We want a robotic mower for ordinary home owners with open lawns up to about 1,000 m², and no boundary wire to bury. People hate laying the wire, and they hate trimming by hand afterwards. So it has to cover such a lawn within a day and leave no more than 12 mm of grass standing along a wall. Cutting height should be set by hand, without tools, at least from 30 to 40 mm, along the edges too. Slopes go up to 30%. Plan for 30,000 a year at a middle price. We're a components maker with our own lines and tooling, so moderate tooling spend is fine if the pieces then come off cheaply. Processes and suppliers are your call.

It must stay within 700 x 480 x 300 mm and 11 kg, so one person can carry it. The supply is 18 V; budget for a mean draw of 39 W and 2.3 hours of mowing per charge. The charging station will be shaped around your mower, but its supply is settled: 21 V at 3 A through two sprung contacts. Leave a place in the front for an optional radar unit, 108 x 28 mm across its face with rounded ends. It lives outdoors and gets hosed off, so IP45.

Safety matters most. The blades must stand still within 2 seconds when someone hits the stop or picks the mower up, whichever part they grab. It has to notice when it runs into something, even slowly and softly. Where blades run close to the outside, the guard openings must follow ISO 13857, children included. The owner should be able to change blades and battery with ordinary tools.

The designer's answer:

**1. What the lawn asks for**

- Energy: 39 W x 2.3 h = 90 Wh. Five 5.0 Ah cells at 18 V give exactly that, with no reserve. At 3 A they recharge in 5 / 3 = 1.7 h, plus the taper at the end.
- Climb: I design for 10 kg. On 30%, gravity takes 28 N, and grass at a rolling coefficient of 0.1 takes 9 N. On 200 mm wheels, 37 N x 0.1 m / 2 = 1.9 N m per driven wheel.
- Area: 35 rpm gives 0.37 m/s. With a 220 mm cut that is 290 m² an hour, or 670 m² per charge before overlap and turns. Two charges cover 1,000 m² in about 8 hours.
- Position: satellite reception suits open lawns and needs no wire. Cameras would need clean lenses. The dual-band antenna sits under a dome on top, clear of the motors.

**2. Driven nose, swinging tail**

Two driven wheels at the nose steer by their speed difference, and two castors carry the tail. Four driven wheels would grip better, but need two more 550 g gearmotors, and fixed rear wheels would scrape sideways in every pivot. Rear drive would also grip better uphill, but the tail could not then sweep along a wall. Whether the grip left is enough stays open. The battery and both gearmotors lie on the axle line to load the driven wheels.

The castors sit on a beam that rocks 4 degrees each way. At 110 mm from its pin, each can rise or fall 7.7 mm, so all four wheels stay down.

**3. One disc for the lawn, one for the wall**

A single disc near the outside would need a finger-proof cage under its full width, combing all the grass. Instead, a 220 mm main disc runs well inside the body and a caged 140 mm disc trims at the tail. The edge axis is 79 mm from the tail's end and its blades reach 70 mm, which leaves 9 mm uncut.

- Each disc has three pivoting blades, 35 x 18 x 0.6 mm, in hardened 420 stainless. At 3,000 rpm a 2.4 g blade on the main disc pulls 0.0024 x 314² x 0.0925 = 22 N on its M4 shoulder screw, and it folds back when it meets a stone.
- The main disc's web is 2 mm thick and has six round windows, which the skid plate covers from below. All that turns with it then has an inertia of 4.6 kg cm². With a plain 3 mm web it would be 6.9, and the disc would stop in about 1.8 s cold, but in up to 1.8 x 1.31 = 2.4 s with the windings at 100 °C, where copper has 1.31 times the resistance.
- The cage has 4 mm slots. Its outside is about 8 mm from the blade tips, where ISO 13857 asks for 2 mm. A socket ties the cage's guard to the edge motor's housing, so a push from a wall moves both together.
- A free-turning aluminium skid plate runs 3.8 mm under the main disc's blade screws, so that the ground doesn't rub on the spinning disc.

**4. Changing height without breaking the seal**

Raising the whole chassis would shift the charging contacts by up to 20 mm, more than their 18 mm blades. So only the main cutter moves, its motor in a cup keyed to the tub and hung by two pins on a helical cam.

The knob turns 300 degrees and the cam 125, through 20, 36 and 48 teeth. That gives 25 to 45 mm in eleven settings, 2 mm and 30 degrees of knob apart. The ramp rises about 14 degrees, too steep to rely on friction alone, so a sprung ball holds each setting. A bellows seals the moving cup.

The edge disc stays at 45 mm in this model, too high for the edges. The second lift that it still needs, under the tail, must have its own cam and seal.

**5. Feeling a bump, a lift and a hand**

Motor current alone misses soft, slow contact. The body therefore floats 5 mm on four ball-ended posts, and a three-axis Hall sensor reads its shift.

- Lifting the body draws the posts' plungers up by as much as 5 mm, away from two Hall switches.
- Lifting by the handle raises chassis and body together and leaves the plungers down, so the castor beam also drops 6 mm in slotted saddles and leaves a third switch.
- The stop button travels 4 mm. Its spring, at 1.03 N/mm, gives 13 N up and 18 N pressed. Two switches watch it.
- Each switch reports "safe" only while its magnet is near, so a broken wire also stops the mower. The latch shorts all four motors without waiting for the controller. Past 25 degrees of tilt, which the main board's accelerometer and gyro read, the controller trips it too.

**6. Drive line**

Each 36 mm gearmotor gives 2.45 N m at 35 rpm against the 1.9 N m needed, and 6 N m at peak. If the whole 98 N lands on one wheel, 30 mm outside the gearbox face, the 10 mm shaft sees 2.9 N m, or 30 MPa in bending; with 6 N m of torque the combined stress is about 61 MPa. A sintered hub takes the shaft's flat inside and drives the wheel by a 16 mm hexagon.

**7. Keeping the hose out**

One tub and one lid, with the cutter motors' cup and housing sealed to the tub, enclose the motors, the battery and most of the boards. The other boards sit under the dome and the console, on a foam gasket. A 4.5 mm sponge cord in a 3 mm groove is squeezed by a third under 18 screws. O-rings close the motor seats, lip seals the wheel shafts, and a membrane vent evens out the pressure. The charging contacts pass through the floor on sealed studs.

**8. Pieces at 30,000 a year**

- Moulds pay at this volume, so nearly all housings are injection moulded, with walls mostly 2.5 to 3 mm, 1 degree of draft on most walls and 0.6 on bosses.
- ASA for the visible skin in the sun; PC-ABS for the tub and lid, which must stay flat on the gasket; PP for skirt and wheel houses, which take knocks; PA6-GF30 for loaded pieces such as beam, cup, discs and cage.
- The body's wheel arches need a slide on each side. The cup's mould parts along its length, so its sliding surface runs without draft.
- Blades, skid plate and contacts are stamped. The wheel hubs and cutter hubs are sintered, since their flatted bores come out finished. The posts are die-cast zinc and the castor stems bent 8 mm stainless rod.
- Bought: gearmotors, cutter motors, battery, antenna, bearings, seals, connectors and screws.
- 44 shapes are moulded or die-cast, too many for a mould each at this volume. Pieces of one material and colour share six moulds: nose insert and radar cap; dome and console; battery strap and hatch; both discs; post caps, motor flanges and skid hub; plungers, button gland and skid spacer. That leaves 44 - 8 = 36 moulds.

**9. Leads**

Each motor has an 8-core lead to one main board. The main cutter's lead has a loop for its 20 mm of travel. Forks in the tub and clips under the lid keep leads off the gears. Leads from the top cover plug into two sealed chimneys, so once the knob is pulled off, the cover comes off without opening the tub. At their current limits the motors draw 2 x 2.3 + 2 x 2.6 = 9.8 A, just under the 10 A fuse.

**10. Assembly**

1. Contacts, gearmotors and wheel houses into the tub.
2. Drop sensor, height gears, motor cup and bellows.
3. Edge motor, main board and battery strap.
4. Gasket; plug the leads with the lid held just above the tub, and close it; then posts and floating body with its nose.
5. Top cover with dome, console and handle; press on the knob.
6. From below: skirt, castors, guards, discs, skid plate and cage.
7. Wheels and faces; last, battery and hatch.

**11. Service**

- Battery: four screws hold its hatch from below; its plug mates as it is pushed in.
- Main blades: their screws come out through three holes in the skid plate, and the blades slide out over its rim.
- Edge blades: after four cage screws.

**12. Check against the brief**

- Size: met, about 635 x 430 x 263 mm with the body pushed aside, of 700 x 480 x 300 mm.
- Mass: 10 kg as drawn. The larger pack, edge lift, brakes and other changes below must fit in the 11 - 10 = 1 kg left; whether they do has to be worked out.
- 18 V, 39 W and 2.3 h: a mean of 39 W isn't shown, as the motors are rated at 2 x 15 + 2 x 20 = 70 W; their load in grass has to be measured. At 39 W the pack just lasts, with no reserve; an ageing pack will fall short. To last until a fifth is lost, it must grow to 5.0 / 0.8 = 6.3 Ah, in a taller bay, as the main board and the skid plate leave no room to lengthen it.
- 21 V, 3 A charging: to be tested. The pack is full only at 5 x 4.2 = 21 V, so the drop across the charging diode leaves it a little short; a transistor must take the diode's place.
- No boundary wire: not shown. Plain satellite fixes err by a metre or more, so the receiver needs correction data; neither a radio for it nor its source is in the model yet. Reception beside walls is to be tested.
- 1,000 m² in a day: met by calculation; losses in turns to be tested.
- 30% slope: torque met. Grip on wet grass to be tested, since the nose loses load uphill; the load left on the driven wheels, which must pull 37 N, has to be worked out first. Missed where such a slope starts sharply: the edge cage's floor, 33 mm up and 134 mm behind the castors, touches from 33 / 134 = 25%, and must ride up as described below.
- 12 mm at walls: 9 mm where the tail touches the wall, and 9 + 2 = 11 mm once it has its sensing skin; how evenly repeated swings of the tail trim a whole wall is to be tested.
- 30 to 40 mm cutting height: met on the lawn, 25 to 45 mm; missed along edges, fixed at 45 mm. The edge motor, its cage and the guard's deck that closes it need a lift of their own, reaching 15 mm lower. They must be free to ride up in it, since the cage's floor, then 33 - 15 = 18 mm up and reaching 134 mm behind the castors, meets the foot of any slope that starts at over 18 / 134 = 13%.
- Radar: the place is there, a capped bay in the nose, at least 110 x 30 mm for the unit's 108 x 28 mm; there is no lead or socket for the unit yet.
- IP45: to be tested.
- Blades still in 2 s: to be tested; I estimate 2.4 x 4.6 / 6.9 = 1.6 s for the main disc with its windings at 100 °C. Hot magnets brake more weakly too, by the square of their field. Neodymium ones lose about 9% of it at 100 °C, which makes 1.6 / 0.91² = 1.9 s and leaves hardly any margin. Ferrite ones lose about 16% and would miss, at 1.6 / 0.84² = 2.3 s, so the motor must have neodymium.
- Lift from any part: missed by a drive wheel, as the plungers stay down and the castors loaded; to be tested at each other grip. Removable covers on the floating body must keep hands off the wheels, within the (480 - 430) / 2 = 25 mm free on each side; how they fix to the body and clear the wheels through its 5 mm of float has to be worked out. The tilt limit alone acts too late: it has to allow a 30% slope, which is 17 degrees, and at 25 degrees the drive wheels are already 290 x sin 25° = 123 mm up.
- Bumps: to be tested ahead, for slow and soft contact. Missed when backing up or swinging the tail, because the fixed tail stands about 24 mm behind the floating body and up to 30 mm outside it at the rear corners; only motor current tells there. The tail needs a sensing skin, which may add only 2 of the 12 - 9 = 3 mm left behind the edge disc; whether one so thin feels a soft touch is to be tested.
- ISO 13857: met at the cage's slots. Foot access under the body's hem, 46 to 52 mm above the ground, to be tested. Missed at the sides: the main blades are 204 - 110 = 94 mm in, and only about 170 - 110 = 60 mm from the skirt's front corners, where the standard asks for 180 mm. Missed at the rear corners too: from 300 mm behind the drive axle the guard's edge stands 62 mm up, about 145 mm from the main blades, and for a gap over 60 mm the standard asks for 650 mm. Fences along the sides and round these corners must narrow the gap to 35 mm, for which it asks 80 mm, and stand at least that far from the blades. Their line past the floating body, the castors and the cage has to be worked out. All these distances are for feet. For a child's hand under a 35 mm gap the standard asks 900 mm, more than the mower's length, so either the main disc must be caged too, or the buyer must be asked whether hands count there.
- Blades and battery with ordinary tools: met, as all their screws have hexagon sockets.
- Price and tooling spend: not costed; 36 moulds are still a heavy load on 30,000 a year, and all must be costed before any is ordered.
- There is no mechanical brake, so a stopped mower can creep on a slope against its shorted motors. Both gearmotors need holding brakes that draw no current while mowing, as the pack has no reserve, and that the latch sets from a stored charge. The battery strap's feet, 2 mm behind the motors, must move for them; whether the 14 mm this frees is enough has to be worked out.

The model that follows has none of these changes yet. All hold up its release.

design.py (build123d, millimetres) builds the pieces and their assembly, and ends with product, the parts list, where each made piece names the folder of its shop programs. Its other words: bodies: what moves as one, the first standing still; joins: how the copies of a body hold; joints: a tree, each at 0 in the pose drawn; stops: copies that meet at the end of a range; loops: pins that close a linkage; couples: gears, screws, belts and cables; followers: pushed along until they touch; rolls: how it runs on the floor; springs: their two ends; cables: drawn only; order: each copy with the way it comes from, and how far; show: about six seconds of the product at work; along: threaded on before the wire is fixed; yearly: how many are made in a year; spec: the ratings, loads, sizes and flows of such a product; drives: what moves each axis; unit: two parts of one bought reducer or screw. Part 1 of 4:

FILE: design.py
"""Wire-free robotic lawn mower: two driven front wheels, two castors, a main and an edge cutting disc."""

from functools import cache
from math import acos, asin, atan, atan2, comb, cos, degrees, hypot, pi, radians, sin, sqrt, tan

from build123d import *


WALL = 2.5
SHELL = 3  # wall of the body, the top cover and the tail
CHASSIS_WALL = 3
DRAFT = 1.0
FINE_DRAFT = 0.6
AXLE_Z = 100
SIDES = (-1, 1)

# Thread-forming screws: pilot hole, clearance hole, boss
PILOT, CLEAR, BOSS = 3.3, 4.6, 8.4  # for 4.2 mm
SMALL_PILOT, SMALL_CLEAR, SMALL_BOSS = 2.3, 3.2, 6.4  # for 2.9 mm
LOCATE = 1  # how far a boss enters the piece that it locates
PUNCH_FLAT = 0.2


def both(*points):
    """Each (x, y) on the left and on the right side."""
    return [(x, side * y) for x, y in points for side in SIDES]


def round_about(radius, angles, centre=(0, 0)):
    return [(centre[0] + radius * cos(radians(a)), centre[1] + radius * sin(radians(a))) for a in angles]


# ---------------------------------------------------------------- sizes of the skin
# Each row is a station, from the nose round the right side to the tail.
# Body: foot (x, y), height of the hip crease, ledge under it, height at which the flank starts to curve in, its lean there, brow crease (x, y, z)
BODY_ROWS = [
    ((-199, 0), 146, 2.5, 149, 4, (-193, 0, 162)),
    ((-193, 62), 143, 2.5, 147, 4, (-186, 62, 163)),
    ((-177, 118), 132, 2.5, 140, 3, (-164, 116, 166)),
    ((-154, 162), 100, 2.5, 130, 2, (-133, 154, 177)),
    ((-118, 199), 54, 1.5, 142, 2, (-91, 181, 198)),
    ((-66, 210), 52, 0.5, 180, 2, (-46, 197, 217)),
    ((-2, 211), 52, 0.5, 200, 2, (2, 200, 225)),
    ((60, 209), 54, 0.5, 180, 2, (52, 196, 215)),
    ((115, 204), 74, 1.5, 146, 3, (106, 186, 195)),
    ((160, 196), 128, 2, 138, 8, (160, 175, 191)),
    ((215, 186), 143, 2, 146, 12, (215, 164, 191)),
    ((279, 168), 150, 2, 153, 14, (274, 145, 193)),
    ((343, 132), 156, 2, 159, 14, (329, 112, 191)),
    ((392, 73), 158, 2, 161, 14, (375, 61, 185)),
    ((409, 0), 158, 2, 161, 14, (392, 0, 182)),
]
# Top cover: edge (x, y, z), crown near the edge and near the middle, rim of its well (x, y, z)
COVER_ROWS = [
    ((-166, 0, 181), (5, 7), (-107, 0, 222)),
    ((-160, 55, 182), (5, 7), (-102, 33, 222)),
    ((-141, 108, 187), (5, 6), (-87, 63, 224)),
    ((-107, 149, 199), (7, 3), (-63, 87, 226)),
    ((-66, 175, 220), (13, -2), (-37, 101, 229)),
    ((-32, 186, 232), (18, -6), (-11, 106, 231)),
    ((3, 188, 235), (20, -6), (17, 105, 232)),
    ((51, 181, 225), (13, -2), (52, 95, 234)),
    ((105, 172, 206), (6, 5), (105, 91, 236)),
    ((158, 163, 202), (5, 7), (160, 89, 235)),
    ((212, 152, 202), (4, 6), (212, 86, 231)),
    ((267, 134, 203), (3, 4), (262, 79, 224)),
    ((319, 101, 200), (2, 3), (305, 62, 218)),
    ((363, 54, 195), (2, 3), (336, 34, 213)),
    ((379, 0, 192), (2, 3), (346, 0, 211)),
]
# Handle loop: outer edge (x, y), inner edge (x, y), height of its top, height of its core's underside
LOOP_ROWS = [
    ((-106, 0), (-69, 0), 226, 208),
    ((-101, 32.5), (-65.5, 21.5), 226, 208),
    ((-86, 62.5), (-56, 40.5), 228, 208),
    ((-62.5, 86), (-40.5, 56), 230, 209),
    ((-36.5, 100), (-23.5, 65), 232, 210),
    ((-11, 105), (-7, 68.5), 234, 212),
    ((17, 104), (12, 68), 236, 213),
    ((52, 94), (46, 60.5), 238, 214),
    ((105, 90), (105, 59), 240, 215),
    ((160, 88), (160, 59), 241, 214),
    ((210, 85), (208, 57), 246, 215),
    ((252, 76), (242, 51), 255, 230),
    ((285, 56), (264, 36), 261, 241),
    ((305, 29), (276, 18), 263, 244),
    ((311, 0), (280, 0), 263, 244),
]
# Tail skirt: hem (x, y), knee (x, y, z), neck (x, y); the first three rows lie in front of its open end
SKIRT_ROWS = [
    ((70, 0), (78, 0, 84), (90, 0)),
    ((82, 90), (88, 87, 84), (98, 80)),
    ((118, 150), (121, 146, 92), (126, 139)),
    ((165, 178), (165, 172, 100), (165, 163)),
    ((218, 192), (218, 182, 88), (218, 162)),
    ((282, 189), (281, 181, 84), (275, 152)),
    ((335, 169), (332, 163, 83), (323, 129)),
    ((382, 127), (379, 122, 82), (362, 96)),
    ((418, 66), (414, 64, 82), (390, 51)),
    ((431, 0), (427, 0, 82), (398, 0)),
]
# Scoop in the nose: height, and depth at the body's first four stations
SCOOP_ROWS = [(20, (12, 11, 8, 4)), (72, (1, 1.5, 3, 3.5)), (79, (1, 1.5, 3, 3.5)), (82, (7, 6.5, 4.5, 3.5)), (86, (17, 16.5, 9, 3.5)), (108, (18, 17.5, 10, 3.5)), (140, (19, 18.5, 11, 3.5))]

BODY_FOOT_Z, BODY_LEAN = 46, 1.2
GATE_PAD, GATE_PAD_Z = (-4, 181.5), 230.3
BODY_DECK_Z = 190
DECK_INSETS = [41, 41, 41, 43, 48, 52, 52, 52, 46, 41, 41, 41, 41, 41, 41]  # from the cover's edge at each station; it clears the wheel houses
SHADOW_GAP = 6
SHOULDER_GAPS = [7, 7, 7, 7, 7, 5.5, 5, 5, 5, 5, 5, 5, 5, 5, 5]  # under the cover at each station; a lifted nose has room for the front plungers' whole stroke
ARCH_R, ARCH_LIP, ARCH_PROUD = 110, 9, 1.6
TAIL_EDGE = [(146, 30), (153, 72), (172, 97), (205, 112), (276, 128), (353, 134), (440, 135)]  # (x, z)
NOSE_SEAM = [(0, 130), (60, 129), (104, 119), (136, 89), (155, 46), (160, 25)]  # (y, z)
NOSE_FRAME, NOSE_BACK_X = 8, -125
NOSE_SCREWS = [(side * y, 106) for y in (70, 98) for side in SIDES]  # (y, z)
CORNER_SCREWS = [(side * 148, 54) for side in SIDES]  # (y, z)
BULKHEAD_X, BULKHEAD_T, BULKHEAD_TOP_Z, BULKHEAD_DRAFT = -150.8, 4.8, 188, 0.52
NOSE_NOTCH = (112, 52)  # (y, z) of the raised middle of the insert's lower edge
BAY_SIZE, BAY_Z, BAY_FLOOR_X = (112, 32), 101, -166
BAY_PINS = [(side * 30, 104) for side in SIDES]  # (y, z)
SKIRT_FOOT_Z, SKIRT_HEM_Z, SKIRT_NECK_Z = 38, 50, 128
SKIRT_FRONT = Plane((140, 0, 0), z_dir=(1, 0, 0.03))
GUARD_FRONT_X, GUARD_TOP_Z = 290, 75
GUARD_SCREWS = both((312, 158), (366, 117), (402, 42))
GUARD_ARCH_X, GUARD_ARCH_Z = 299, 62

WELL_Z = 205  # floor of the top cover's well
DOME_R, DOME_TOP_R, DOME_TOP_Z, DOME_TILT = 67, 42, 255.5, 5
DOME_BRIM = (54, 233.5)  # (r, z) where the flank flares out
DOME_SCREWS = round_about(57, (0, 90, 180, 270))
CONSOLE_PLAN = [(45, 57.5), (165, 57.5), (222, 52), (261, 42)]
CONSOLE_Z = 239
CONSOLE_SCREWS = both((64, 46), (172, 45), (247, 32))
GASKET_T, GASKET_GAP = 1.5, 1
KEYPAD_X, KEYPAD_SIZE = 107, (96, 52)
KEYS = [(0, 0), (15, 0), (-15, 0), (0, 15), (0, -15), (9, 35), (-9, 35), (0, -35)]
BUTTON_X, BUTTON_R, BUTTON_TOP_Z, BUTTON_TRAVEL = 217, 26.5, 247, 4
BUTTON_SKIRT_Z = 237
BUTTON_FOOT_Z, SLEEVE_Z, STEM_FLAT = 215, (217, 239.5), 4
BUTTON_MAGNETS = [(side * 14, 0) for side in SIDES]
YOKE_ROOM, YOKE_FENCE_T = 2.2, 1.8
DISH_R, DISH_Z, BEZEL_W, BEZEL_H = 36, 230, 5, 1.2
DISH_DRAIN = 9
HANDLE_SCREWS = both((-62, 62), (105, 74.5), (203, 71))
GRIP_SCREW, GRIP_SEAT_Z = (295.5, 0), 251

# ---------------------------------------------------------------- sizes of the chassis
TUB_PLAN = [(-128, 100, 22), (-42, 100, 14), (-42, 136, 12), (42, 136, 12), (42, 72, 16), (250, 72, 60), (362, 56, 20), (389, 24, 20)]  # (x, y, radius)
SEAM_Z, RIM_Z, TRAY_Z, BASIN_Z, BASIN_END_X = 140, 134, 112, 72, 62
GROOVE, RIM = 5.2, 7.7
CORD, CORD_GROOVE = 4.5, 3
LIP_Z = 129
LID_Z = SEAM_Z + CHASSIS_WALL
HOOD_X, HOOD_SIZE, HOOD_Z = 88, (230, 116), 184
LUG_OUT = 14
LID_LUGS = [(-1, 0.3), (0, 0.2), (1, 0.72), (3, 0.3), (4, 0.13), (4, 0.5), (5, 0.16), (5, 0.78), (6, 0.35)]  # (side of the plan, how far along it)
SKIRT_LUGS = [(4, 0.86), (5, 0.47), (5, 0.97)]
TOWERS, TOWER_Z = both((-86, 120), (92, 104), (244, 93)), 198
CHIMNEYS, CHIMNEY_WEB_Z = [(22, 0), (172, 0)], 190
VENT = (-8, 30)
POSTS = both((-100, 58), (184, 97))
POST_FOOT_Z, POST_BALL_Z, POST_HEAD_Z, POST_EARS = 123, 131.9, 189, 20
MAGNET_Z, MAGNET_T = 123.7, 2
FLOAT, LIFT = 5, 5
SENSOR_Z, SENSOR_HOLES, SENSOR_PLUG_X = 118.6, both((0, 20)), 21
BUMP_BOARD_AT, BUMP_BOARD_SIZE, BUMP_MAGNET_Z = (60, 0, 173.9), (16, 50), 189
DROP_BOARD_Z, DROP_PLUG_Y, SUMP_Z, SUMP_WALL = 112.5, -46, 110.5, 2
DROP_BOARD_HOLES = [(side * 18, DROP_PLUG_Y - 1) for side in SIDES]
BATTERY_X, BATTERY_SIZE, BATTERY_Z = -4, (66, 76, 44), 75
BATTERY_SOCKET_Y = -19
STRAP_SCREWS, STRAP_Z = both((BATTERY_X, 48)), 87
HATCH_T, HATCH_CORD, HATCH_GROOVE, HATCH_HOLES = 3.6, 3, 2, both((-24, 50), (24, 50))
EDGE_FORKS, DROP_FORKS, LEAD_Z = [(285, 46), (215, 56), (68, 59)], [(215, -56), (68, -59)], 134
KEYPAD_CLIPS, COMB_X, COMB_YS = [(140, 44), (75, 44)], -4, {"receiver": -8, "keypad": 3, "bump": 14}
CLIP_Z, CLIP_SLOT = 166, 3.3  # for 3.6 mm leads
BOARD_T = 1.6
MAIN_BOARD_AT, MAIN_BOARD_SIZE = (-83.5, 0, 85), (76, 184)
MAIN_BOARD_HOLES = both((-26, 78), (32, 86), (-32, 22), (20, 30))
KEY_BOARD_AT, KEY_BOARD_SIZE, KEY_BOARD_HOLES = (KEYPAD_X, 0, 228), (71, 102), both((-32, 18), (32, 18), (-21, 46.5), (21, 46.5))
GNSS_BOARD_AT, GNSS_BOARD_SIZE, GNSS_BOARD_HOLES = (0, 0, 222), (74, 74), both((-31, 31), (31, 31))
STOP_BOARD_AT, STOP_BOARD_BORE, STOP_PLUG_X = (BUTTON_X, 0, 218), 17, -44
CONTACTS, CONTACT_T, CONTACT_W, CONTACT_Z = both((-110, 42)), 1.2, 30, 71.6

# ---------------------------------------------------------------- sizes of the drive; z of its pieces is the distance from the middle
WHEEL_R, TYRE_R, RIM_R = 100, 96, 93
WHEEL_IN, WHEEL_OUT, WHEEL_WEB = 164, 196, 184
FACE_CONE = ((16, 212.5), (93, 198.5))  # (r, z)
RING_COUNT, RING_FROM, RING_TO, RING_W, RING_H, RING_PHASE = 5, 23, 90, 30, 2.6, -19
PLINTH_W, PLINTH_H = 3.4, 1
RING_STUDS = [(56, side * 11.8) for side in SIDES]
LUGS = 24
HOOK_R, HUB_AF = 29.5, 16
SHAFT_D, SHAFT_FLAT, SHAFT_FLAT_Z = 10, 4, (163, 186.9)
GEARBOX_Z, GEARMOTOR_R, GEAR_RATIO = 150, 18, 99.5
GEARBOX_SCREWS = round_about(14, (0, 90, 180, 270))
FLANGE_SCREWS, FLANGE_T = round_about(30, (45, 135, 225, 315)), 3.6
HOUSE_R, HOUSE_KNEE_R, HOUSE_OUT, HOUSE_DROP = 107, 97, 187, 42

# ---------------------------------------------------------------- sizes of the cutters at 35 mm cutting height
CUTTER_X, EDGE_X, EDGE_RISE = 125, 352, 10  # the edge disc stays at the highest setting, and so never scalps
BLADE_Z, BLADE_SIZE, BLADE_EYE, BLADE_HOLE, BLADE_CORNER, BLADE_BEVEL = 35, (35, 18, 0.6), 8, 6.3, 1, 15
MAIN_PIVOT_R, EDGE_PIVOT_R = 83, 43  # they cut 220 and 140 mm
THIRDS = (0, 120, 240)
DISC_SCREWS = round_about(17.5, (60, 180, 300))
MOTOR_SCREWS = round_about(16, THIRDS)
GUARD_BOSSES = round_about(27.6, (60, 180, 300))
SKID_SCREWS = round_about(28, THIRDS)
EDGE_SCREWS = round_about(40, (70, 135, 225, 290))
MOTOR_Z, MOTOR_R, MOTOR_H = 65.5, 24, 40
SKID_Z, SKID_R, SKID_T, SKID_LIP, SKID_LIP_ANGLE = 27, 95, 2, 6, 25
CAGE_R, CAGE_WALL, CAGE_Z, CAGE_EAR_T = 79, 3.5, 33, 3.6
CAGE_SLOT, CAGE_SLOTS, CAGE_SLOT_R, CAGE_SLOT_Z = 4, 60, 56, 55  # a 4 mm slot needs 2 mm to the blades, for children too (ISO 13857)
CAGE_EARS = (75, 158, 202, 285)
CAGE_SCREWS = round_about(CAGE_R + 6, CAGE_EARS)
CAGE_DIP = 2.5
FENCE_ANGLE = 35
HOUSING_R, HOUSING_NECK_R, HOUSING_FLANGE_T = 28, 28.8, 3.6  # of the edge housing, at its floor and under its flange
SOCKET_H, SOCKET_PLAY, SOCKET_LEDGE_R = 26, 0.2, 21
CUP_R, CUP_TOP_Z, PIN_Z, PIN_R = 33, 157, 142, 4
HEIGHT_TRAVEL, HEIGHT_STEP, CAM_SWEEP, CAM_R = 20, 2, 125, 37.4
MODULE, CAM_TEETH, IDLER_TEETH, PINION_TEETH, GEAR_Z, GEAR_W = 2.5, 48, 36, 20, 116, 8
IDLER_X = CUTTER_X + MODULE * (CAM_TEETH + IDLER_TEETH) / 2
KNOB_X = IDLER_X + MODULE * (IDLER_TEETH + PINION_TEETH) / 2
KNOB_SWING = CAM_SWEEP * CAM_TEETH / PINION_TEETH / 2
KNOB_SETTINGS = [KNOB_SWING * (2 * rise / HEIGHT_TRAVEL - 1) for rise in range(0, HEIGHT_TRAVEL + 1, HEIGHT_STEP)]
GEAR_KEEPERS = [*round_about(68, (130, 310), (CUTTER_X, 0)), (KNOB_X, -33)]
DETENT_R, DETENT_FOOT_Z, DETENT_BALL, DETENT_HOLE = 28, 99, 6, 4.6
DETENT_Z = GEAR_Z - sqrt(DETENT_BALL ** 2 - DETENT_HOLE ** 2) / 2
SPINDLE_D, SPINDLE_Z, SPINDLE_CHAMFER = 8, (108, 212), 0.6

# ---------------------------------------------------------------- sizes of the castors
BEAM_X, BEAM_Z, BEAM_W, BEAM_ROCK, BEAM_DROP = 270, 94, 24, 4, 6
BEAM_MAGNET_Z = 105.8
CHEEK_SPAN, CHEEK_T, CHEEK_TOP_Z = 25, 3, 110.5
CASTOR_Y, CASTOR_R, TRAIL = 110, 32, 20
STEM_D, STEM_TOP_Z, STEM_CRANK_Z, STEM_SIDE, STEM_BEND, STEM_END, STEM_CHAMFER = 8, 114, 69, 26, 10, 18, 0.5
STEM_PIN_D, STEM_PIN_L, STEM_PIN_Z = 2, 12, 82
BEARING_ZS = (85, 103)
SADDLE_X, SADDLE_Y, SADDLE_Z, BEAM_PIN = 18.5, 11, BEAM_Z - 4 - BEAM_DROP, 32
GUSSET_END, GUSSET_T = 46, 2.4
PRESS = 0.08  # by which a moulded seat is under a knurl, a grooved pin or a bearing that is also held at both ends


# ---------------------------------------------------------------- features
def outline(*corners):
    """A flat face through corners (x, y) or (x, y, radius)."""
    with BuildSketch() as sketch:
        Polygon(*[c[:2] for c in corners], align=None)
        for c in corners:
            if len(c) > 2:
                fillet(sketch.vertices().sort_by_distance((*c[:2], 0))[0], c[2])
    face = sketch.face()
    return face if face.normal_at().Z > 0 else -face


def symmetric(half):
    """The face whose right half has these corners."""
    return outline(*[(c[0], -c[1], *c[2:]) for c in half], *half[::-1])


def rounded(length, width, radius, at=(0, 0), angle=0):
    with BuildSketch() as sketch:
        with Locations(at):
            if 2 * radius < min(length, width):
                RectangleRounded(length, width, radius, rotation=angle)
            else:
                SlotOverall(max(length, width), min(length, width), rotation=angle + 90 * (width > length))
    return sketch.face()


def bar(start, end, width):
    """A rectangle from one point to another."""
    across = Vector(start[1] - end[1], end[0] - start[0]).normalized() * width / 2
    a, b = Vector(*start), Vector(*end)
    return outline(*[tuple(p)[:2] for p in (a - across, b - across, b + across, a + across)])


def spoke(inner, outer, width, angle):
    """A rectangle along a radius."""
    return bar(*round_about(inner, [angle]), *round_about(outer, [angle]), width)


def grown(face, amount):
    return Face(face.outer_wire().offset_2d(amount, kind=Kind.INTERSECTION))


def drafted(face, root, tip, draft=DRAFT):
    """The face raised from the height root to the height tip, narrowing on the way."""
    face = face if face.normal_at().Z > 0 else -face
    rise = (0, 0, abs(tip - root))
    solid = Solid.extrude_taper(face, rise, draft) if draft else Solid.extrude(face, rise)
    return (solid if tip > root else solid.mirror(Plane.XY)).translate((0, 0, root))


def pad(faces, root, tip, draft=DRAFT, mode=Mode.ADD, on=Plane.XY):
    """Extrudes each face with draft."""
    add([on.location * drafted(f, root, tip, draft) for f in (faces if isinstance(faces, list) else [faces])], mode=mode)


def pocket(faces, mouth, floor, draft=DRAFT, on=Plane.XY):
    pad(faces, mouth, floor, draft, Mode.SUBTRACT, on)


def revolved(*profile):
    """The solid of revolution about z of a profile (r, z) or (r, z, radius)."""
    return Solid.revolve(Plane.XZ.location * outline(*profile), 360, Axis.Z)


def turn(*profile, at=((0, 0),), mode=Mode.ADD, on=Plane.XY):
    solid = revolved(*profile)
    add([on.location * Pos(x, y) * solid for x, y in at], mode=mode)


def bosses(at, d, root, tip, draft=FINE_DRAFT, mode=Mode.ADD, on=Plane.XY):
    """Round bosses that are d across at their tip."""
    turn((0, root), (d / 2 + abs(tip - root) * tan(radians(draft)), root), (d / 2, tip), (0, tip), at=at, mode=mode, on=on)


def holes(at, d, mouth, floor, draft=0.0, on=Plane.XY):
    """Round holes that are d across at their floor."""
    bosses(at, d, mouth, floor, draft, Mode.SUBTRACT, on)


def pilots(at, d, mouth, floor, on=Plane.XY):
    """Cored holes for thread-forming screws, which are d across 5 mm in."""
    holes(at, d - 2 * (abs(mouth - floor) - 5) * tan(radians(FINE_DRAFT)), mouth, floor, FINE_DRAFT, on)


def spotfaces(at, face, floor):
    """Tapered seats that centre the bosses of the mating piece."""
    holes(at, BOSS + 0.3, face, floor, 15)


def lead_in(face, mouth, floor):
    """Chamfers the mouth of a sintered bore that has this section; the chamfer ends in the flat that its punch needs."""
    pocket(Face(face.outer_wire().offset_2d(abs(floor - mouth) + PUNCH_FLAT)), mouth, floor, 44)


def flatted(d, flat):
    """A round section with a flat that far from its axis."""
    with BuildSketch() as sketch:
        Circle(d / 2)
        with Locations((flat + d / 2, 0)):
            Rectangle(d, d, mode=Mode.SUBTRACT)
    return sketch.face()


def hexagon(across_flats):
    return outline(*round_about(across_flats / sqrt(3), range(0, 360, 60)))


def toothed(teeth, phase=0.0, backlash=0.3):
    """The outline of a 20 degree involute spur gear, with a tooth at the angle phase."""
    pitch = MODULE * teeth / 2
    base, root, tip = pitch * cos(radians(20)), pitch - 1.25 * MODULE, pitch + MODULE
    involute = lambda r: tan(acos(min(base / r, 1))) - acos(min(base / r, 1))
    half = lambda r: degrees((pi * MODULE - backlash) / (4 * pitch) + involute(pitch) - involute(r))
    radii = [root + (tip - root) * k / 4 for k in range(5)]
    with BuildSketch() as sketch:
        with BuildLine():
            for k in range(teeth):
                middle = phase + 360 * k / teeth
                up, down = [[round_about(r, [middle + way * half(r)])[0] for r in radii[::-way]] for way in SIDES]
                Spline(up)
                Line(up[-1], down[0])
                Spline(down)
                Line(down[-1], round_about(root, [middle + 360 / teeth - half(root)])[0])
        make_face()
    return sketch.face()


ORIGIN = [(0, 0)]
FLIP = Rot(180, 0, 0)
LENGTHWISE = Plane.YZ  # its x, y, z are the mower's y, z, x
AXLE = {side: Plane((0, 0, AXLE_Z), x_dir=(1, 0, 0), z_dir=(0, side, 0)) for side in SIDES}


# ---------------------------------------------------------------- sculpted surfaces
def half_loop(points, side=1):
    run = [Vector(p.X, side * p.Y, p.Z) for p in points]
    ends = [Vector(0, run[1].Y * 1.02, 0), Vector(0, -run[-2].Y * 1.02, 0)]
    return Edge.make_spline(run, ends, parameters=list(range(len(run))), scale=False)


def skin(*runs):
    """The solid bounded by lofts through each run of closed lines, each run starting where the last one ends. Open ends are flat."""
    runs = [[[half_loop(line, side) for side in SIDES] for line in run] for run in runs]
    faces = [face for run in runs for k in (0, 1) for face in Shell.make_loft([Wire([line[k]]) for line in run], ruled=len(run) == 2).faces()]
    first, last = runs[0][0], runs[-1][-1]
    if (first[0] @ 0 - last[0] @ 0).length > 1e-6:
        faces += [Face(Wire(first)), Face(Wire(last))]
    return Solid(Shell(faces)).fix()


def steps(*lines):
    """Straight runs from line to line."""
    return [list(pair) for pair in zip(lines, lines[1:])]


def blend(*controls, count=5):
    """Lines across the Bezier surface that these control lines span."""
    n = len(controls) - 1
    weights = [[comb(n, i) * t ** i * (1 - t) ** (n - i) for i in range(n + 1)] for t in (k / (count - 1) for k in range(count))]
    return [[sum((p * w for p, w in zip(station, row)), Vector()) for station in zip(*controls)] for row in weights]


def between(first, second, share):
    return [p + (q - p) * share for p, q in zip(first, second)]


def along(line):
    """The line's direction at each station."""
    return [Vector(0, 1, 0), *((b - a).normalized() for a, b in zip(line, line[2:])), Vector(0, -1, 0)]


def each(value, line):
    return list(value) if isinstance(value, (list, tuple)) else [value] * len(line)


def shifted(line, inward=0.0, up=0.0, z=None):
    """The line moved inward in plan, and raised or laid at the heights z."""
    heights = [p.Z + up for p in line] if z is None else each(z, line)
    return [Vector(p.X, p.Y, h) + Vector(t.Y, -t.X, 0).normalized() * d for p, t, d, h in zip(line, along(line), each(inward, line), heights)]


def leaning(line, z, angle=BODY_LEAN, extra=0.0):
    """The line carried up or down a drafted wall to the heights z."""
    return shifted(line, [(h - p.Z) * tan(radians(a)) + e for p, h, a, e in zip(line, each(z, line), each(angle, line), each(extra, line))], z=z)


def lining(lines, depth):
    """The same lines at a depth under their surface, mitred at the creases."""
    result = []
    for k, line in enumerate(lines):
        near = lines[max(k - 1, 0):k + 2]
        result.append([])
        for j, (p, t) in enumerate(zip(line, along(line))):
            normals = [t.cross(b[j] - a[j]).normalized() for a, b in zip(near, near[1:])]
            result[-1].append(p + (normals[0] + normals[-1]) * (depth / (1 + normals[0].dot(normals[-1]))))
    return result


BODY_FOOT = [Vector(*row[0], BODY_FOOT_Z) for row in BODY_ROWS]
COVER_EDGE = [Vector(row[0]) for row in COVER_ROWS]


@cache
def body_form(depth=0.0):
    """All that lies within the floating body's surface, or within a depth under it. Under the hip the sides hang straight"""
    _, hips, ledges, cheeks, leans, brows = zip(*BODY_ROWS)
    hem, ledge = leaning(BODY_FOOT, 20 - depth), leaning(BODY_FOOT, [z - 3 for z in hips])
    hip, cheek, brow = leaning(BODY_FOOT, hips, extra=ledges), leaning(BODY_FOOT, cheeks, extra=ledges), [Vector(p) for p in brows]
    flank = blend(cheek, leaning(cheek, [p.Z for p in between(cheek, brow, 0.6)], leans), brow)
    shoulder = shifted(COVER_EDGE, 4, z=[p.Z - gap for p, gap in zip(COVER_EDGE, SHOULDER_GAPS)])
    ridge = shifted(COVER_EDGE, 27, z=[p.Z - SHADOW_GAP - max(0, p.Z - 210) / 4 for p in COVER_EDGE])
    deck = shifted(COVER_EDGE, DECK_INSETS, z=BODY_DECK_Z)
    if depth:
        hem, ledge, hip = shifted(hem, depth), shifted(ledge, depth, -0.4 * depth), shifted(hip, depth, -0.4 * depth)
        *flank, shoulder, ridge, deck, _ = lining([*flank, shoulder, ridge, deck, shifted(deck, 5)], depth)
        flank[0], deck = leaning(hip, [p.Z for p in flank[0]]), shifted(deck, z=BODY_DECK_Z - depth)
    return skin(*steps(hem, ledge, hip, flank[0]), flank, *steps(flank[-1], shoulder, ridge, deck))


def cover_lines(depth=0.0):
    """The top cover's crown from its edge to the rim of its well, and the well's floor, at a depth under the outside."""
    _, crowns, rims = zip(*COVER_ROWS)
    start, rim = shifted(COVER_EDGE, 2, 4.5), [Vector(p) for p in rims]
    controls = [[p + Vector(0, 0, c[k]) for p, c in zip(between(start, rim, share), crowns)] for k, share in enumerate((0.16, 0.5))]
    crown = blend(start, *controls, rim, count=7)
    floor = shifted(rim, [0.025 * (p.Z - WELL_Z) + max(0, p.X - 230) * 0.08 for p in rim], z=WELL_Z)
    if depth:
        *crown, floor, _ = lining([*crown, floor, shifted(floor, 5)], depth)
    return crown, shifted(floor, z=WELL_Z - depth)


@cache
def cover_form(depth=0.0):
    """All that lies under the top cover's surface, or under a depth below it."""
    crown, floor = cover_lines(depth)
    edge = shifted(COVER_EDGE, depth * 0.95)
    wall = [edge, crown[0]] if depth else [edge, shifted(COVER_EDGE, 0.2, 2.8), crown[0]]
    return skin(*steps(shifted(edge, -1, z=150), *wall), crown, [crown[-1], floor])


LOOP_OUT = [Vector(*row[0], row[2]) for row in LOOP_ROWS]
LOOP_IN = [Vector(*row[1], row[2]) for row in LOOP_ROWS]
LOOP_DEPTH = 9


def core_lines(depth=0.0):
    """The trough of the handle's core from its outer rim to its inner rim, at a depth under its outside."""
    low = [row[3] + depth for row in LOOP_ROWS]
    bilge = [z + 4 - 0.6 * depth for z in low]
    top = -LOOP_DEPTH - 0.2
    return [shifted(LOOP_OUT, 1 + depth, top), shifted(LOOP_OUT, 1.7 + depth, z=bilge), shifted(LOOP_OUT, 5.5 + 0.4 * depth, z=low),
            shifted(LOOP_IN, -5 - 0.4 * depth, z=low), shifted(LOOP_IN, -1.4 - depth, z=bilge), shifted(LOOP_IN, -0.7 - depth, top)]


@cache
def skirt_form(depth=0.0):
    """All that lies within the tail skirt's surface, or within a depth under it."""
    hems, knees, necks = zip(*SKIRT_ROWS)
    hem, knee, neck = [Vector(*p, SKIRT_HEM_Z) for p in hems], [Vector(p) for p in knees], [Vector(*p, SKIRT_NECK_Z) for p in necks]
    lines = [leaning(hem, 28, DRAFT), hem, *blend(between(knee, hem, 0.18), knee, between(knee, neck, 0.16), count=3), neck]
    if depth:
        lines = lining([*lines, shifted(neck, 5)], depth)[:-1]
        lines[0], lines[-1] = leaning(lines[1], 28 - depth, DRAFT), shifted(lines[-1], z=SKIRT_NECK_Z - depth)
    return skin(*steps(*lines[:3]), lines[2:5], lines[4:])


@cache
def scoop_form(depth=0.0):
    """All that lies behind the face of the nose's scoop, or behind a depth under it."""
    plan = [*BODY_FOOT[:5], Vector(-70, 190), Vector(-40, 120), Vector(-30, 0)]
    rows = [shifted(plan, [*depths, 3.5, 3.5, 3.5, 3.5], z=z) for z, depths in SCOOP_ROWS]
    lines = [rows[0], *blend(*rows[1:4], count=4), *blend(*rows[3:6])[1:], rows[6]]
    if depth:
        lines = lining(lines, depth)
        lines[0], lines[-1] = shifted(lines[0], z=SCOOP_ROWS[0][0] - depth), shifted(lines[-1], z=SCOOP_ROWS[-1][0] + depth)
    return skin(lines[:2], lines[1:5], lines[4:9], lines[8:])


def tail_cut(rise=0.0):
    """What is cut away under the body's rear edge."""
    edge = [(x - rise, z + rise) for x, z in TAIL_EDGE]
    with BuildPart() as cut:
        with BuildSketch(Plane.XZ):
            with BuildLine():
                Spline(edge)
                Polyline(edge[-1], (560, edge[-1][1]), (560, -60), (edge[0][0] - 10, -60), edge[0])
            make_face()
        extrude(amount=340, both=True)
    return cut.part


def nose_cut(grow=0.0):
    """The opening in the nose that the insert fills; it widens toward the front."""
    with BuildPart() as cut:
        for x, more in ((-100, grow - 1.2), (-300, grow + 1.8)):
            right = [(y + more * min(y / 140, 1), z + more * min(z / 129, 1) ** 3) for y, z in NOSE_SEAM]
            y, z = right[-1]
            with BuildSketch(LENGTHWISE.offset(x)):
                with BuildLine():
                    Spline([(-y, z) for y, z in right[:0:-1]] + right)
                    Polyline((y, z), (y + 15, -60), (-y - 15, -60), (-y, z))
                make_face()
        loft(ruled=True)
    return cut.part


def guard_arch():
    """What is cut away under the rear guard, where the grass reaches the edge disc's cage."""
    return Plane.XZ.location * drafted(outline((GUARD_ARCH_X - 6, -20), (520, -20), (520, GUARD_ARCH_Z), (GUARD_ARCH_X + 2, GUARD_ARCH_Z, 12)), -280, 280, 0)


def guard_cut(grow=0.0):
    """The share of the skirt's surface that is the rear guard."""
    front, top = GUARD_FRONT_X - grow, GUARD_TOP_Z + 0.5 + grow
    return Plane.XZ.location * drafted(outline((front - 3, -40), (540, -40), (540, top), (front + 1, top, 14 + grow)), -300, 300, 0)


# ---------------------------------------------------------------- the floating body
def tubes(at, d, bore, root, tip, on=Plane.XY):
    """Screw bosses that are cored right through, to be trimmed to the wall they stand on."""
    with BuildPart() as result:
        bosses(at, d, root, tip, on=on)
        pilots(at, bore, tip, root, on)
    return result.part


def arch_cut():
    with BuildPart() as cut:
        for side in SIDES:
            bosses(ORIGIN, 2 * ARCH_R - 1, 240, 186, DRAFT, on=AXLE[side])
    return cut.part


def arch_lip(side):
    """The flank, standing proud in a ring round the wheel arch."""
    ring = AXLE[side].location * revolved((0, 188), (ARCH_R + ARCH_LIP + 6, 188), (ARCH_R + ARCH_LIP - 3, 215), (0, 215))
    return body_form().translate((0, side * ARCH_PROUD, 0)) & ring


def bulkhead_face(z, side):
    """The x of the bulkheads' front (-1) or rear (1) face at a height."""
    return BULKHEAD_X + side * (BULKHEAD_T / 2 - (BULKHEAD_TOP_Z - z) * tan(radians(BULKHEAD_DRAFT)))


def nose_bulkheads():
    """Two bulkheads, fast to the roof and the side walls, carry the insert; its lower corners bear on them beside the walls"""
    foot = BODY_FOOT_Z + 1
    with BuildPart() as bulkheads:
        pad([rounded(BULKHEAD_T, 130, 0.8, (BULKHEAD_X, side * 124)) for side in SIDES], BULKHEAD_TOP_Z, foot, BULKHEAD_DRAFT)
        pocket(outline((-126, foot - 1), (126, foot - 1), (78, 98), (-78, 98)), BULKHEAD_X - 5, BULKHEAD_X + 5, 0, LENGTHWISE)
        holes(NOSE_SCREWS + CORNER_SCREWS, SMALL_CLEAR, BULKHEAD_X - 5, BULKHEAD_X + 3, DRAFT, LENGTHWISE)
        pad([rounded(50, 3, 0.8, (BULKHEAD_X - 25, side * 84)) for side in SIDES], BULKHEAD_TOP_Z, 131, FINE_DRAFT)
        add(body_form(SHELL / 2), mode=Mode.INTERSECT)
    return bulkheads.part


def make_body():
    with BuildPart() as body:
        add(body_form())
        add([arch_lip(side) for side in SIDES])
        add(body_form(SHELL), mode=Mode.SUBTRACT)
        add([arch_cut(), tail_cut(), nose_cut()], mode=Mode.SUBTRACT)
        split(bisect_by=Plane.XY.offset(BODY_FOOT_Z))
        add(nose_bulkheads())
        bosses([GATE_PAD], 5, GATE_PAD_Z - 2.2, GATE_PAD_Z, 20)
        # The deck floats round the lid's chimneys and towers, and takes the posts' sockets
        for places, d in ((CHIMNEYS, 33), ([(KNOB_X, 0), VENT], 20)):
            holes(places, d + 2 * FLOAT, BODY_DECK_Z + 2, BODY_DECK_Z - 5)
        holes(TOWERS, 16.4 + 2 * FLOAT, 230, 170)
        holes(POSTS, 18, BODY_DECK_Z + 6, BODY_DECK_Z - 5)
        # Seat of the magnet whose shift the bump sensor reads
        bosses([BUMP_BOARD_AT[:2]], 15.6, BODY_DECK_Z - 1, BUMP_MAGNET_Z + MAGNET_T + 0.5)
        holes([BUMP_BOARD_AT[:2]], 12.1, BUMP_MAGNET_Z + 3, BUMP_MAGNET_Z, 2)
    return body.part


def nose_room(depth):
    """What lies behind the nose insert's wall, or behind a depth in it."""
    return (scoop_form(depth) & nose_cut(-4)) + (body_form(depth) - nose_cut(depth - NOSE_FRAME))


def bay(grow=0.0):
    return rounded(BAY_SIZE[0] + 2 * grow, BAY_SIZE[1] + 2 * grow, 15 + grow, (0, BAY_Z))


def nose_notch():
    """The insert's lower edge rises in the middle, where the station's contact springs pass."""
    y, z = NOSE_NOTCH
    return LENGTHWISE.location * drafted(outline((-y - 20, z - 20), (y + 20, z - 20), (y, z, 8), (-y, z, 8)), BODY_FOOT[0].X - 2, NOSE_BACK_X, -FINE_DRAFT)


def make_nose_insert():
    frame = body_form() & (nose_cut(-0.5) - nose_cut(-NOSE_FRAME))
    with BuildPart() as fittings:
        pad(bay(WALL), -205, BAY_FLOOR_X + WALL, DRAFT, on=LENGTHWISE)
        add(tubes(NOSE_SCREWS, SMALL_BOSS, SMALL_PILOT, -200, bulkhead_face(NOSE_SCREWS[0][1], -1) - 0.03, LENGTHWISE))
        add(scoop_form(WALL / 2), mode=Mode.INTERSECT)
    with BuildPart() as insert:
        add(scoop_form() & nose_cut(1 - NOSE_FRAME))
        add(frame)
        split(bisect_by=LENGTHWISE.offset(NOSE_BACK_X), keep=Keep.BOTTOM)
        add(nose_room(WALL), mode=Mode.SUBTRACT)
        split(bisect_by=Plane((BODY_FOOT[0].X, 0, BODY_FOOT_Z), z_dir=(-tan(radians(FINE_DRAFT)), 0, 1)))
        add(nose_notch(), mode=Mode.SUBTRACT)
        add(fittings.part)
        add(tubes(CORNER_SCREWS, SMALL_BOSS - 0.4, SMALL_PILOT, -170, bulkhead_face(CORNER_SCREWS[0][1], -1) - 0.03, LENGTHWISE) & body_form(WALL / 2))
        pocket(bay(), -205, BAY_FLOOR_X, DRAFT, LENGTHWISE)  # bay for the radar accessory
        holes(BAY_PINS, 6.4, BAY_FLOOR_X - 1, BAY_FLOOR_X + WALL + 1, on=LENGTHWISE)
    return insert.part


def make_radar_cap():
    room = (LENGTHWISE.location * drafted(bay(-3), BAY_FLOOR_X + 1, -205)) & scoop_form(WALL)
    with BuildPart() as cap:
        pad(bay(-1), BAY_FLOOR_X, -205, on=LENGTHWISE)
        add(scoop_form(), mode=Mode.INTERSECT)
        add(room, mode=Mode.SUBTRACT)
        # Two pins, braced by crossed ribs, push into grommets in the bay's floor
        ribs = [rounded(2, BAY_SIZE[1] - 3.5, 0.8, (y, BAY_Z)) for y, _ in BAY_PINS] + [bar(*BAY_PINS, 2)]
        for rib in ribs:
            add((LENGTHWISE.location * drafted(rib, -205, BAY_FLOOR_X - 2, FINE_DRAFT)) & scoop_form(WALL / 2))
        turn((0, -177.5), (2.4, -177.5), (2.22, BAY_FLOOR_X + 5), (1.5, BAY_FLOOR_X + 6), (0, BAY_FLOOR_X + 6), at=BAY_PINS, on=LENGTHWISE)
    return cap.part


# ---------------------------------------------------------------- top cover, handle and console
WELL_UNDER, KNOB_Z = WELL_Z - SHELL, WELL_Z + 0.5
DRAINS = both((-88, 14), (290, 38))


def make_top_cover():
    (crown, floor), (under, base) = cover_lines(), cover_lines(SHELL)
    hem = steps(crown[0], shifted(COVER_EDGE, 0.2, 2.8), COVER_EDGE, shifted(COVER_EDGE, 2.7), under[0])
    with BuildPart() as cover:
        add(skin([floor, crown[-1]], crown[::-1], *hem, under, [under[-1], base]))
        add(tubes(TOWERS, BOSS, PILOT, 245, TOWER_Z - 1.5) & cover_form(SHELL / 2))
        # Spigots seal in the lid's chimneys
        turn((0, WELL_UNDER + 1), (11.25, WELL_UNDER + 1), (11.15, 196), (10.6, 195), (0, 195), at=CHIMNEYS)
        holes(CHIMNEYS, 18, WELL_Z + 1, 194, DRAFT)
        holes([*DOME_SCREWS, *CONSOLE_SCREWS, *HANDLE_SCREWS], CLEAR, WELL_Z + 1, WELL_UNDER - 1)
        spotfaces(DOME_SCREWS + CONSOLE_SCREWS, WELL_Z, WELL_Z - LOCATE)
        holes(DRAINS, 6, WELL_Z + 1, WELL_UNDER - 1)
        holes([(KNOB_X, 0)], SPINDLE_D + 0.8, WELL_Z + 1, WELL_UNDER - 1)
        # A tick for every 2 mm of cutting height
        pocket([spoke(23, 28, 1.2, a).translate((KNOB_X, 0)) for a in KNOB_SETTINGS], WELL_Z, WELL_Z - 0.5, 10)
        # A fence round the stop button's yoke keeps the slack of the keypad's lead out of its stroke
        pad(yoke_plan(YOKE_ROOM + YOKE_FENCE_T, BUTTON_X), WELL_Z - 1, BUTTON_FOOT_Z)
        pocket(yoke_plan(YOKE_ROOM, BUTTON_X), BUTTON_FOOT_Z, WELL_Z)
    return cover.part


def loop_lines(depth=0.0):
    """The handle loop's section from its outer rim over the top to its inner rim, at a depth under its outside."""
    shoulder = blend(shifted(LOOP_OUT, 0.2 + depth, -4.5 - 0.3 * depth), shifted(LOOP_OUT, 1 + depth, -depth), shifted(LOOP_OUT, 10, -depth), count=3)
    return [shifted(LOOP_OUT, 0.95 * depth, -LOOP_DEPTH), *shoulder, shifted(LOOP_IN, -2 - 0.5 * depth, -depth), shifted(LOOP_IN, -0.2 - depth, -1.8 - 0.6 * depth), shifted(LOOP_IN, -0.9 * depth, -LOOP_DEPTH)]


def loop_band(lines, *closing):
    """The ring that the handle loop's section bounds, closed through further lines."""
    return skin(lines[:2], lines[1:4], *steps(*lines[3:], *closing, lines[0]))


def make_handle_loop():
    outside, inside = loop_lines(), loop_lines(WALL)[::-1]
    middle = loop_lines(WALL / 2)
    within = loop_band(middle, shifted(middle[-1], z=195), shifted(middle[0], z=195))
    with BuildPart() as loop:
        add(skin(outside[:2], outside[1:4], *steps(*outside[3:], *inside[:4]), inside[3:6], *steps(*inside[5:], outside[0])))
        add(tubes(HANDLE_SCREWS, BOSS, PILOT, 256, WELL_Z + WALL) & within)
        add(tubes([GRIP_SCREW], SMALL_BOSS, SMALL_PILOT, 270, GRIP_SEAT_Z + WALL) & within)
    return loop.part


def core_band(depth, z):
    """The ring between the core's trough at a depth and the height z."""
    lines = core_lines(depth)
    return skin(*steps(*lines, shifted(lines[-1], z=z), shifted(lines[0], z=z), lines[0]))


def make_handle_core():
    outside, inside = core_lines(), core_lines(WALL)
    above = core_band(WALL / 2, 280)
    with BuildPart() as core:
        add(skin(*steps(*outside, *inside[::-1], outside[0])))
        # Feet stand in the cover's well and take the loop's bosses
        add(Part([Pos(x, y) * revolved((0, WELL_Z), (7, WELL_Z), (7.3, 225), (0, 225)) for x, y in HANDLE_SCREWS]) - above)
        holes(HANDLE_SCREWS, BOSS + 0.6, 224, WELL_Z + WALL, DRAFT)
        holes(HANDLE_SCREWS, CLEAR, WELL_Z + 3, WELL_Z - 1)
        bosses([GRIP_SCREW], 13, GRIP_SEAT_Z - 6, GRIP_SEAT_Z + WALL, DRAFT)
        holes([GRIP_SCREW], 8.6, 235, GRIP_SEAT_Z, DRAFT)
        holes([GRIP_SCREW], SMALL_CLEAR, GRIP_SEAT_Z - 1, GRIP_SEAT_Z + 3)
    return core.part


def dome_form(depth=0.0):
    """The antenna dome, or all that is a depth inside it. Its crown leans forward with the handle loop."""
    top, (r, z) = DOME_TOP_Z - depth, DOME_BRIM
    brim = [(DOME_R + 12, z - 4 - depth), (r - 0.65 * depth, z - 0.9 * depth, 24 + depth)]
    crown = revolved((0, 190), (DOME_R + 12, 190), *brim, (DOME_TOP_R - 0.6 * depth, top - 3.4, 4 - depth), (22, top - 0.5, 120), (0, top))
    skirt = drafted(rounded(2 * (DOME_R - depth), 2 * (DOME_R - depth), DOME_R - depth), WELL_Z + GASKET_GAP - depth, 260)
    return crown.rotate(Axis((0, 0, 240), (0, 1, 0)), -DOME_TILT) & skirt


def make_dome():
    board_z = GNSS_BOARD_AT[2] + BOARD_T
    with BuildPart() as dome:
        add(dome_form())
        add(dome_form(WALL), mode=Mode.SUBTRACT)
        add(tubes(DOME_SCREWS, BOSS, PILOT, 250, WELL_Z - LOCATE) & (dome_form(WALL / 2) + drafted(rounded(126, 126, 63), 200, 210, 0)))
        add(tubes(GNSS_BOARD_HOLES, SMALL_BOSS, SMALL_PILOT, 255, board_z) & dome_form(WALL / 2))
    return dome.part


def console_plan(inset=0.0):
    (x0, y0), (x1, y1), (x2, y2), (x3, y3) = CONSOLE_PLAN
    return symmetric([(x0 + 1.5 * inset, y0 - inset), (x1, y1 - inset, 300), (x2, y2 - inset, 120), (x3 - inset, y3 - 0.8 * inset, 9 - inset)])


def console_form(depth=0.0):
    """The console with the stop button's dish, its bezel and the gutter that drains it to the rear, or all that is a depth inside it."""
    rim, button = DISH_R + 1, [(BUTTON_X, 0)]
    with BuildPart() as form:
        pad(console_plan(depth), WELL_Z + GASKET_GAP - depth, CONSOLE_Z - depth, FINE_DRAFT)
        holes(ORIGIN, 2 * (DOME_R + 0.8 + depth), 245, 195, FINE_DRAFT)
        if not depth:
            turn((0, CONSOLE_Z - 1), (rim + BEZEL_W + 1, CONSOLE_Z - 1), (rim + BEZEL_W / 2, CONSOLE_Z + BEZEL_H, 3), (0, CONSOLE_Z + BEZEL_H), at=button)
        turn((0, DISH_Z - depth), (DISH_R - 5 + 0.6 * depth, DISH_Z - depth, 3 + depth), (rim + depth, CONSOLE_Z + 2), (0, CONSOLE_Z + 2), at=button, mode=Mode.SUBTRACT)
        half, floor = DISH_DRAIN / 2 + depth, DISH_Z - 0.5 - depth
        pocket(outline((-half, floor, 1 + depth), (half, floor, 1 + depth), (half + 1, CONSOLE_Z + 3), (-half - 1, CONSOLE_Z + 3)), BUTTON_X + 18 - depth, BUTTON_X + 60, 0, LENGTHWISE)
    return form.part


def keypad_plan(grow=0.0, x=0.0):
    return rounded(KEYPAD_SIZE[1] + 2 * grow, KEYPAD_SIZE[0] + 2 * grow, KEYPAD_SIZE[1] / 2 + grow, (x, 0))

def make_console():
    ceiling, button, (foot, top) = CONSOLE_Z - WALL, [(BUTTON_X, 0)], SLEEVE_Z
    with BuildPart() as console:
        add(console_form())
        add(console_form(WALL), mode=Mode.SUBTRACT)
        pocket(keypad_plan(0.4, KEYPAD_X), ceiling - 1, CONSOLE_Z + 1, 0)
        # Bosses for the console itself, the keypad board and the stop board, and the button's sleeve with the flat that keys it
        add(tubes(CONSOLE_SCREWS, BOSS, PILOT, ceiling + 1, WELL_Z - LOCATE))
        add(tubes([(KEYPAD_X + x, y) for x, y in KEY_BOARD_HOLES], SMALL_BOSS, SMALL_PILOT, ceiling + 1, KEY_BOARD_AT[2] + BOARD_T))
        add(tubes([(BUTTON_X, y) for _, y in SENSOR_HOLES], SMALL_BOSS, SMALL_PILOT, DISH_Z - 1, STOP_BOARD_AT[2] + BOARD_T))
        bosses(button, 15, DISH_Z - 1, foot)
        bosses(button, 16.6, DISH_Z - 1, top)
        holes(button, 10.3, top, foot, FINE_DRAFT)
        pad(rounded(2, 7, 0.3, (BUTTON_X + STEM_FLAT + 1.2, 0)), foot, foot + 4)
        holes(button, 13.7, top, top - 2.6)  # squeezes the greased 10 x 2 O-ring by a sixth
    return console.part


def make_console_gasket():
    """Foam that the dome and the console press on the floor of the well"""
    with BuildPart() as gasket:
        with BuildSketch():
            add(console_plan(-0.6))
            Circle(DOME_R + 1)
            add(console_plan(4.4) - rounded(2 * DOME_R + 11, 2 * DOME_R + 11, DOME_R + 5.5), mode=Mode.SUBTRACT)
            Circle(DOME_R - 4.5, mode=Mode.SUBTRACT)
        extrude(amount=GASKET_T)
    return gasket.part


SWITCH_H, STATUS_LIGHT = 5.1, (0, 27)


def make_keypad():
    """A silicone mat in the console's window, its flange squeezed by a tenth; z = 0 is the top of the keypad board."""
    top = CONSOLE_Z - KEY_BOARD_AT[2] - BOARD_T
    with BuildPart() as keypad:
        pad(keypad_plan(2.4), top - WALL + 0.8, 0)
        pad(keypad_plan(), top - WALL, top)
        pocket(keypad_plan(-2), 0, top - 2)
        holes([STATUS_LIGHT], 3.6, top - 2, top - 0.8, 5)  # the status light shines through this skin
        bosses(KEYS, 4, top - 1, SWITCH_H + 0.9, 3)
        turn((21, top - 0.5), (23.2, top - 0.5), (22.6, top + 0.5), (21.6, top + 0.5))
        turn((0, top - 0.5), (5.6, top - 0.5), (4.6, top + 0.6), (0, top + 0.6), at=KEYS)
    return keypad.part


def make_stop_button():
    """Its stroke ends on the gland, with the skirt 3 mm clear of what lies in the dish; z = 0 is its top."""
    skirt, stem = BUTTON_SKIRT_Z - BUTTON_TOP_Z, BUTTON_FOOT_Z - BUTTON_TOP_Z
    with BuildPart() as button:
        turn((0, 0), (BUTTON_R - 0.3, 0, 2.5), (BUTTON_R, skirt), (BUTTON_R - 2.2, skirt), (BUTTON_R - 2.5, -WALL), (5.24, -WALL), (4.95, stem + 0.6), (4.5, stem), (0, stem))
        pocket(rounded(4, 12, 0.5, (STEM_FLAT + 2, 0)), stem, stem + 11, FINE_DRAFT)
        pilots(ORIGIN, PILOT, stem, -WALL)
    return button.part


def yoke_plan(grow=0.0, x=0.0):
    return rounded(2 * (BUTTON_MAGNETS[1][0] + grow) + 11, 15 + 2 * grow, 7.5 + grow, (x, 0))


def make_button_yoke():
    """Keyed on the stem's flat, it holds a magnet under each Hall switch and ends the button's return; z = 0 is the stem's end"""
    top = SLEEVE_Z[0] - BUTTON_FOOT_Z
    with BuildPart() as yoke:
        pad(yoke_plan(), -2, 0, 0)
        bosses(ORIGIN, 14, 0, top, DRAFT)
        bosses(BUTTON_MAGNETS, 9, 0, top, DRAFT)
        pocket(flatted(10.2, STEM_FLAT + 0.1), top, 0, DRAFT)
        holes(BUTTON_MAGNETS, 6.1, top, top - 3, DRAFT)
        holes(ORIGIN, CLEAR, 0, -2)
    return yoke.part


def make_button_gland():
    """Pressed over the sleeve by 0.2 mm and held down by the button's spring, it keeps the O-ring in"""
    top = SLEEVE_Z[1]
    with BuildPart() as gland:
        turn((8.5, DISH_Z), (12.2, DISH_Z), (12.2, DISH_Z + 1), (9.8, DISH_Z + 1), (9.65, top + 1), (5.5, top + 1), (5.5, top), (8.2, top), (8.28, DISH_Z + 0.8))
    return gland.part


def make_height_knob():
    """z = 0 is its underside."""
    with BuildPart() as knob:
        turn((0, 11.5), (20, 11.5, 3), (21, 0), (18.6, 0), (17.8, 9), (6.5, 9), (6.4, 0), (0, 0))
        for x, y in round_about(25.2, range(15, 360, 30)):
            holes([(x, y)], 10, 13, -1, 5)
        holes(ORIGIN, SPINDLE_D - 0.1, 0, SPINDLE_Z[1] - KNOB_Z, FINE_DRAFT)
        holes(ORIGIN, SPINDLE_D - 2, 0, 9, DRAFT)
        pocket(spoke(7, 16, 1.4, 0), 11.5, 11, 10)  # pointer
    return knob.part


# ---------------------------------------------------------------- the tail
def tub_plan(grow=0.0):
    face = symmetric(TUB_PLAN)
    return grown(face, grow) if grow else face


def lugs(places):
    """For each place on the tub's wall, on both sides: a point in the wall and the middle of its screw."""
    result = []
    for k, share in places:
        a, b = Vector(TUB_PLAN[k][:2] if k >= 0 else (TUB_PLAN[0][0], 0)), Vector(TUB_PLAN[k + 1][:2])
        out = Vector(a.Y - b.Y, b.X - a.X).normalized()
        foot, screw = [a + (b - a) * share + out * reach for reach in (-2, LUG_OUT)]
        result += [((foot.X, side * foot.Y), (screw.X, side * screw.Y)) for side in SIDES]
    return result


LID_SCREWS = [screw for _, screw in lugs(LID_LUGS)]
SKIRT_SCREWS = [screw for _, screw in lugs(SKIRT_LUGS)]


def make_tail_skirt():
    with BuildPart() as skirt:
        add(skirt_form())
        add(skirt_form(SHELL), mode=Mode.SUBTRACT)
        add(guard_cut(), mode=Mode.SUBTRACT)
        split(bisect_by=Plane.XY.offset(SKIRT_FOOT_Z))
        split(bisect_by=SKIRT_FRONT)
        # The deck goes round the tub and the rear posts
        pocket([tub_plan(2), rounded(140, 264, 20, (138, 0))], SKIRT_NECK_Z + 1, SKIRT_NECK_Z - SHELL - 1, 0)
        holes(SKIRT_SCREWS, CLEAR, SKIRT_NECK_Z + 1, SKIRT_NECK_Z - SHELL - 1)
        spotfaces(SKIRT_SCREWS, SKIRT_NECK_Z, SKIRT_NECK_Z - LOCATE)
        holes(TOWERS[4:], 12, SKIRT_NECK_Z + 1, SKIRT_NECK_Z - SHELL - 1)  # for the driver of the cover's screws
        add(tubes(GUARD_SCREWS, BOSS, PILOT, SKIRT_NECK_Z, GUARD_TOP_Z - LOCATE) & skirt_form(SHELL / 2))
    return skirt.part


def guard_socket():
    """The socket's bore (r, z) from its ledge to its mouth; it follows the taper of the edge housing."""
    floor = CUP_FOOT_Z + EDGE_RISE
    taper = (HOUSING_NECK_R - HOUSING_R) / (TRAY_Z - HOUSING_FLANGE_T - floor)
    return [(HOUSING_R + SOCKET_PLAY + taper * rise, floor + rise) for rise in (0, SOCKET_H)]


def make_rear_guard():
    under, centre = GUARD_TOP_Z - SHELL, (EDGE_X, 0)
    ears = [(EDGE_X + x, y) for x, y in CAGE_SCREWS]
    with BuildPart() as room:
        add(skirt_form(SHELL))
        split(bisect_by=Plane.XY.offset(under), keep=Keep.BOTTOM)
    # The deck and a fence under it close the edge disc's cage from above; at the rear the guard's wall is the fence
    with BuildPart() as hood:
        turn((CAGE_R - 3, under + 1), (CAGE_R - 0.2, under + 1), (CAGE_R - 0.4, GUARD_ARCH_Z), (CAGE_R - 2.8, GUARD_ARCH_Z), at=[centre])
        pocket(outline(centre, *round_about(120, (-FENCE_ANGLE, FENCE_ANGLE), centre)), GUARD_ARCH_Z - 1, GUARD_TOP_Z, 0)
        pad([spoke(CAGE_R - 3.4, CAGE_R + 12, 2.6, side * FENCE_ANGLE).translate(centre) for side in SIDES], under + 1, GUARD_ARCH_Z)
        pad([rounded(2 * CAGE_R, 2 * CAGE_R, CAGE_R, centre), *[rounded(20, 12, 6, at, a) for a in CAGE_EARS for at in round_about(CAGE_R + 2, [a], centre)]], under, GUARD_TOP_Z, 0)
        bosses(ears, BOSS, under + 1, GUARD_ARCH_Z - LOCATE)
        add(skirt_form(SHELL / 2), mode=Mode.INTERSECT)
    with BuildPart() as guard:
        add(skirt_form() & guard_cut(-0.5))
        add([room.part, guard_arch()], mode=Mode.SUBTRACT)
        split(bisect_by=Plane.XY.offset(SKIRT_FOOT_Z))
        # The deck leaves the castors free
        pocket([outline((250, side * 40), (318, side * 58, 8), (335, side * 118, 25), (302, side * 146, 10), (250, side * 150)) for side in SIDES], GUARD_TOP_Z + 1, under - 1, 0)
        add(hood.part)
        # A socket fits over the edge housing and bears on its floor, so that a wall or the ground can't push the cage into the blades
        (r0, floor), (r1, mouth) = guard_socket()
        turn((0, floor - WALL), (r1 + WALL, floor - WALL), (r1 + WALL + 0.1, under + 1), (r1 + WALL - 0.3, mouth), (0, mouth), at=[centre])
        turn((0, floor), (r0, floor), (r1, mouth - 1), (r1 + 0.7, mouth), (0, mouth), at=[centre], mode=Mode.SUBTRACT)
        holes([centre], 2 * SOCKET_LEDGE_R, floor + 1, floor - WALL - 1)
        pilots(ears, PILOT, GUARD_ARCH_Z - LOCATE, GUARD_TOP_Z)
        holes(GUARD_SCREWS, CLEAR, GUARD_TOP_Z + 1, under - 1)
        spotfaces(GUARD_SCREWS, GUARD_TOP_Z, GUARD_TOP_Z - LOCATE)
    return guard.part


def cage_form(depth=0.0):
    """All that lies within the edge cage, or a depth inside it. Its floor dips under the hub's screw."""
    foot = CAGE_R - (GUARD_ARCH_Z - CAGE_Z) * tan(radians(2))
    floor = CAGE_Z + depth
    return revolved((0, floor - CAGE_DIP), (7, floor - CAGE_DIP), (15, floor), (foot - depth, floor, 6 - depth), (CAGE_R - depth, GUARD_ARCH_Z), (0, GUARD_ARCH_Z))
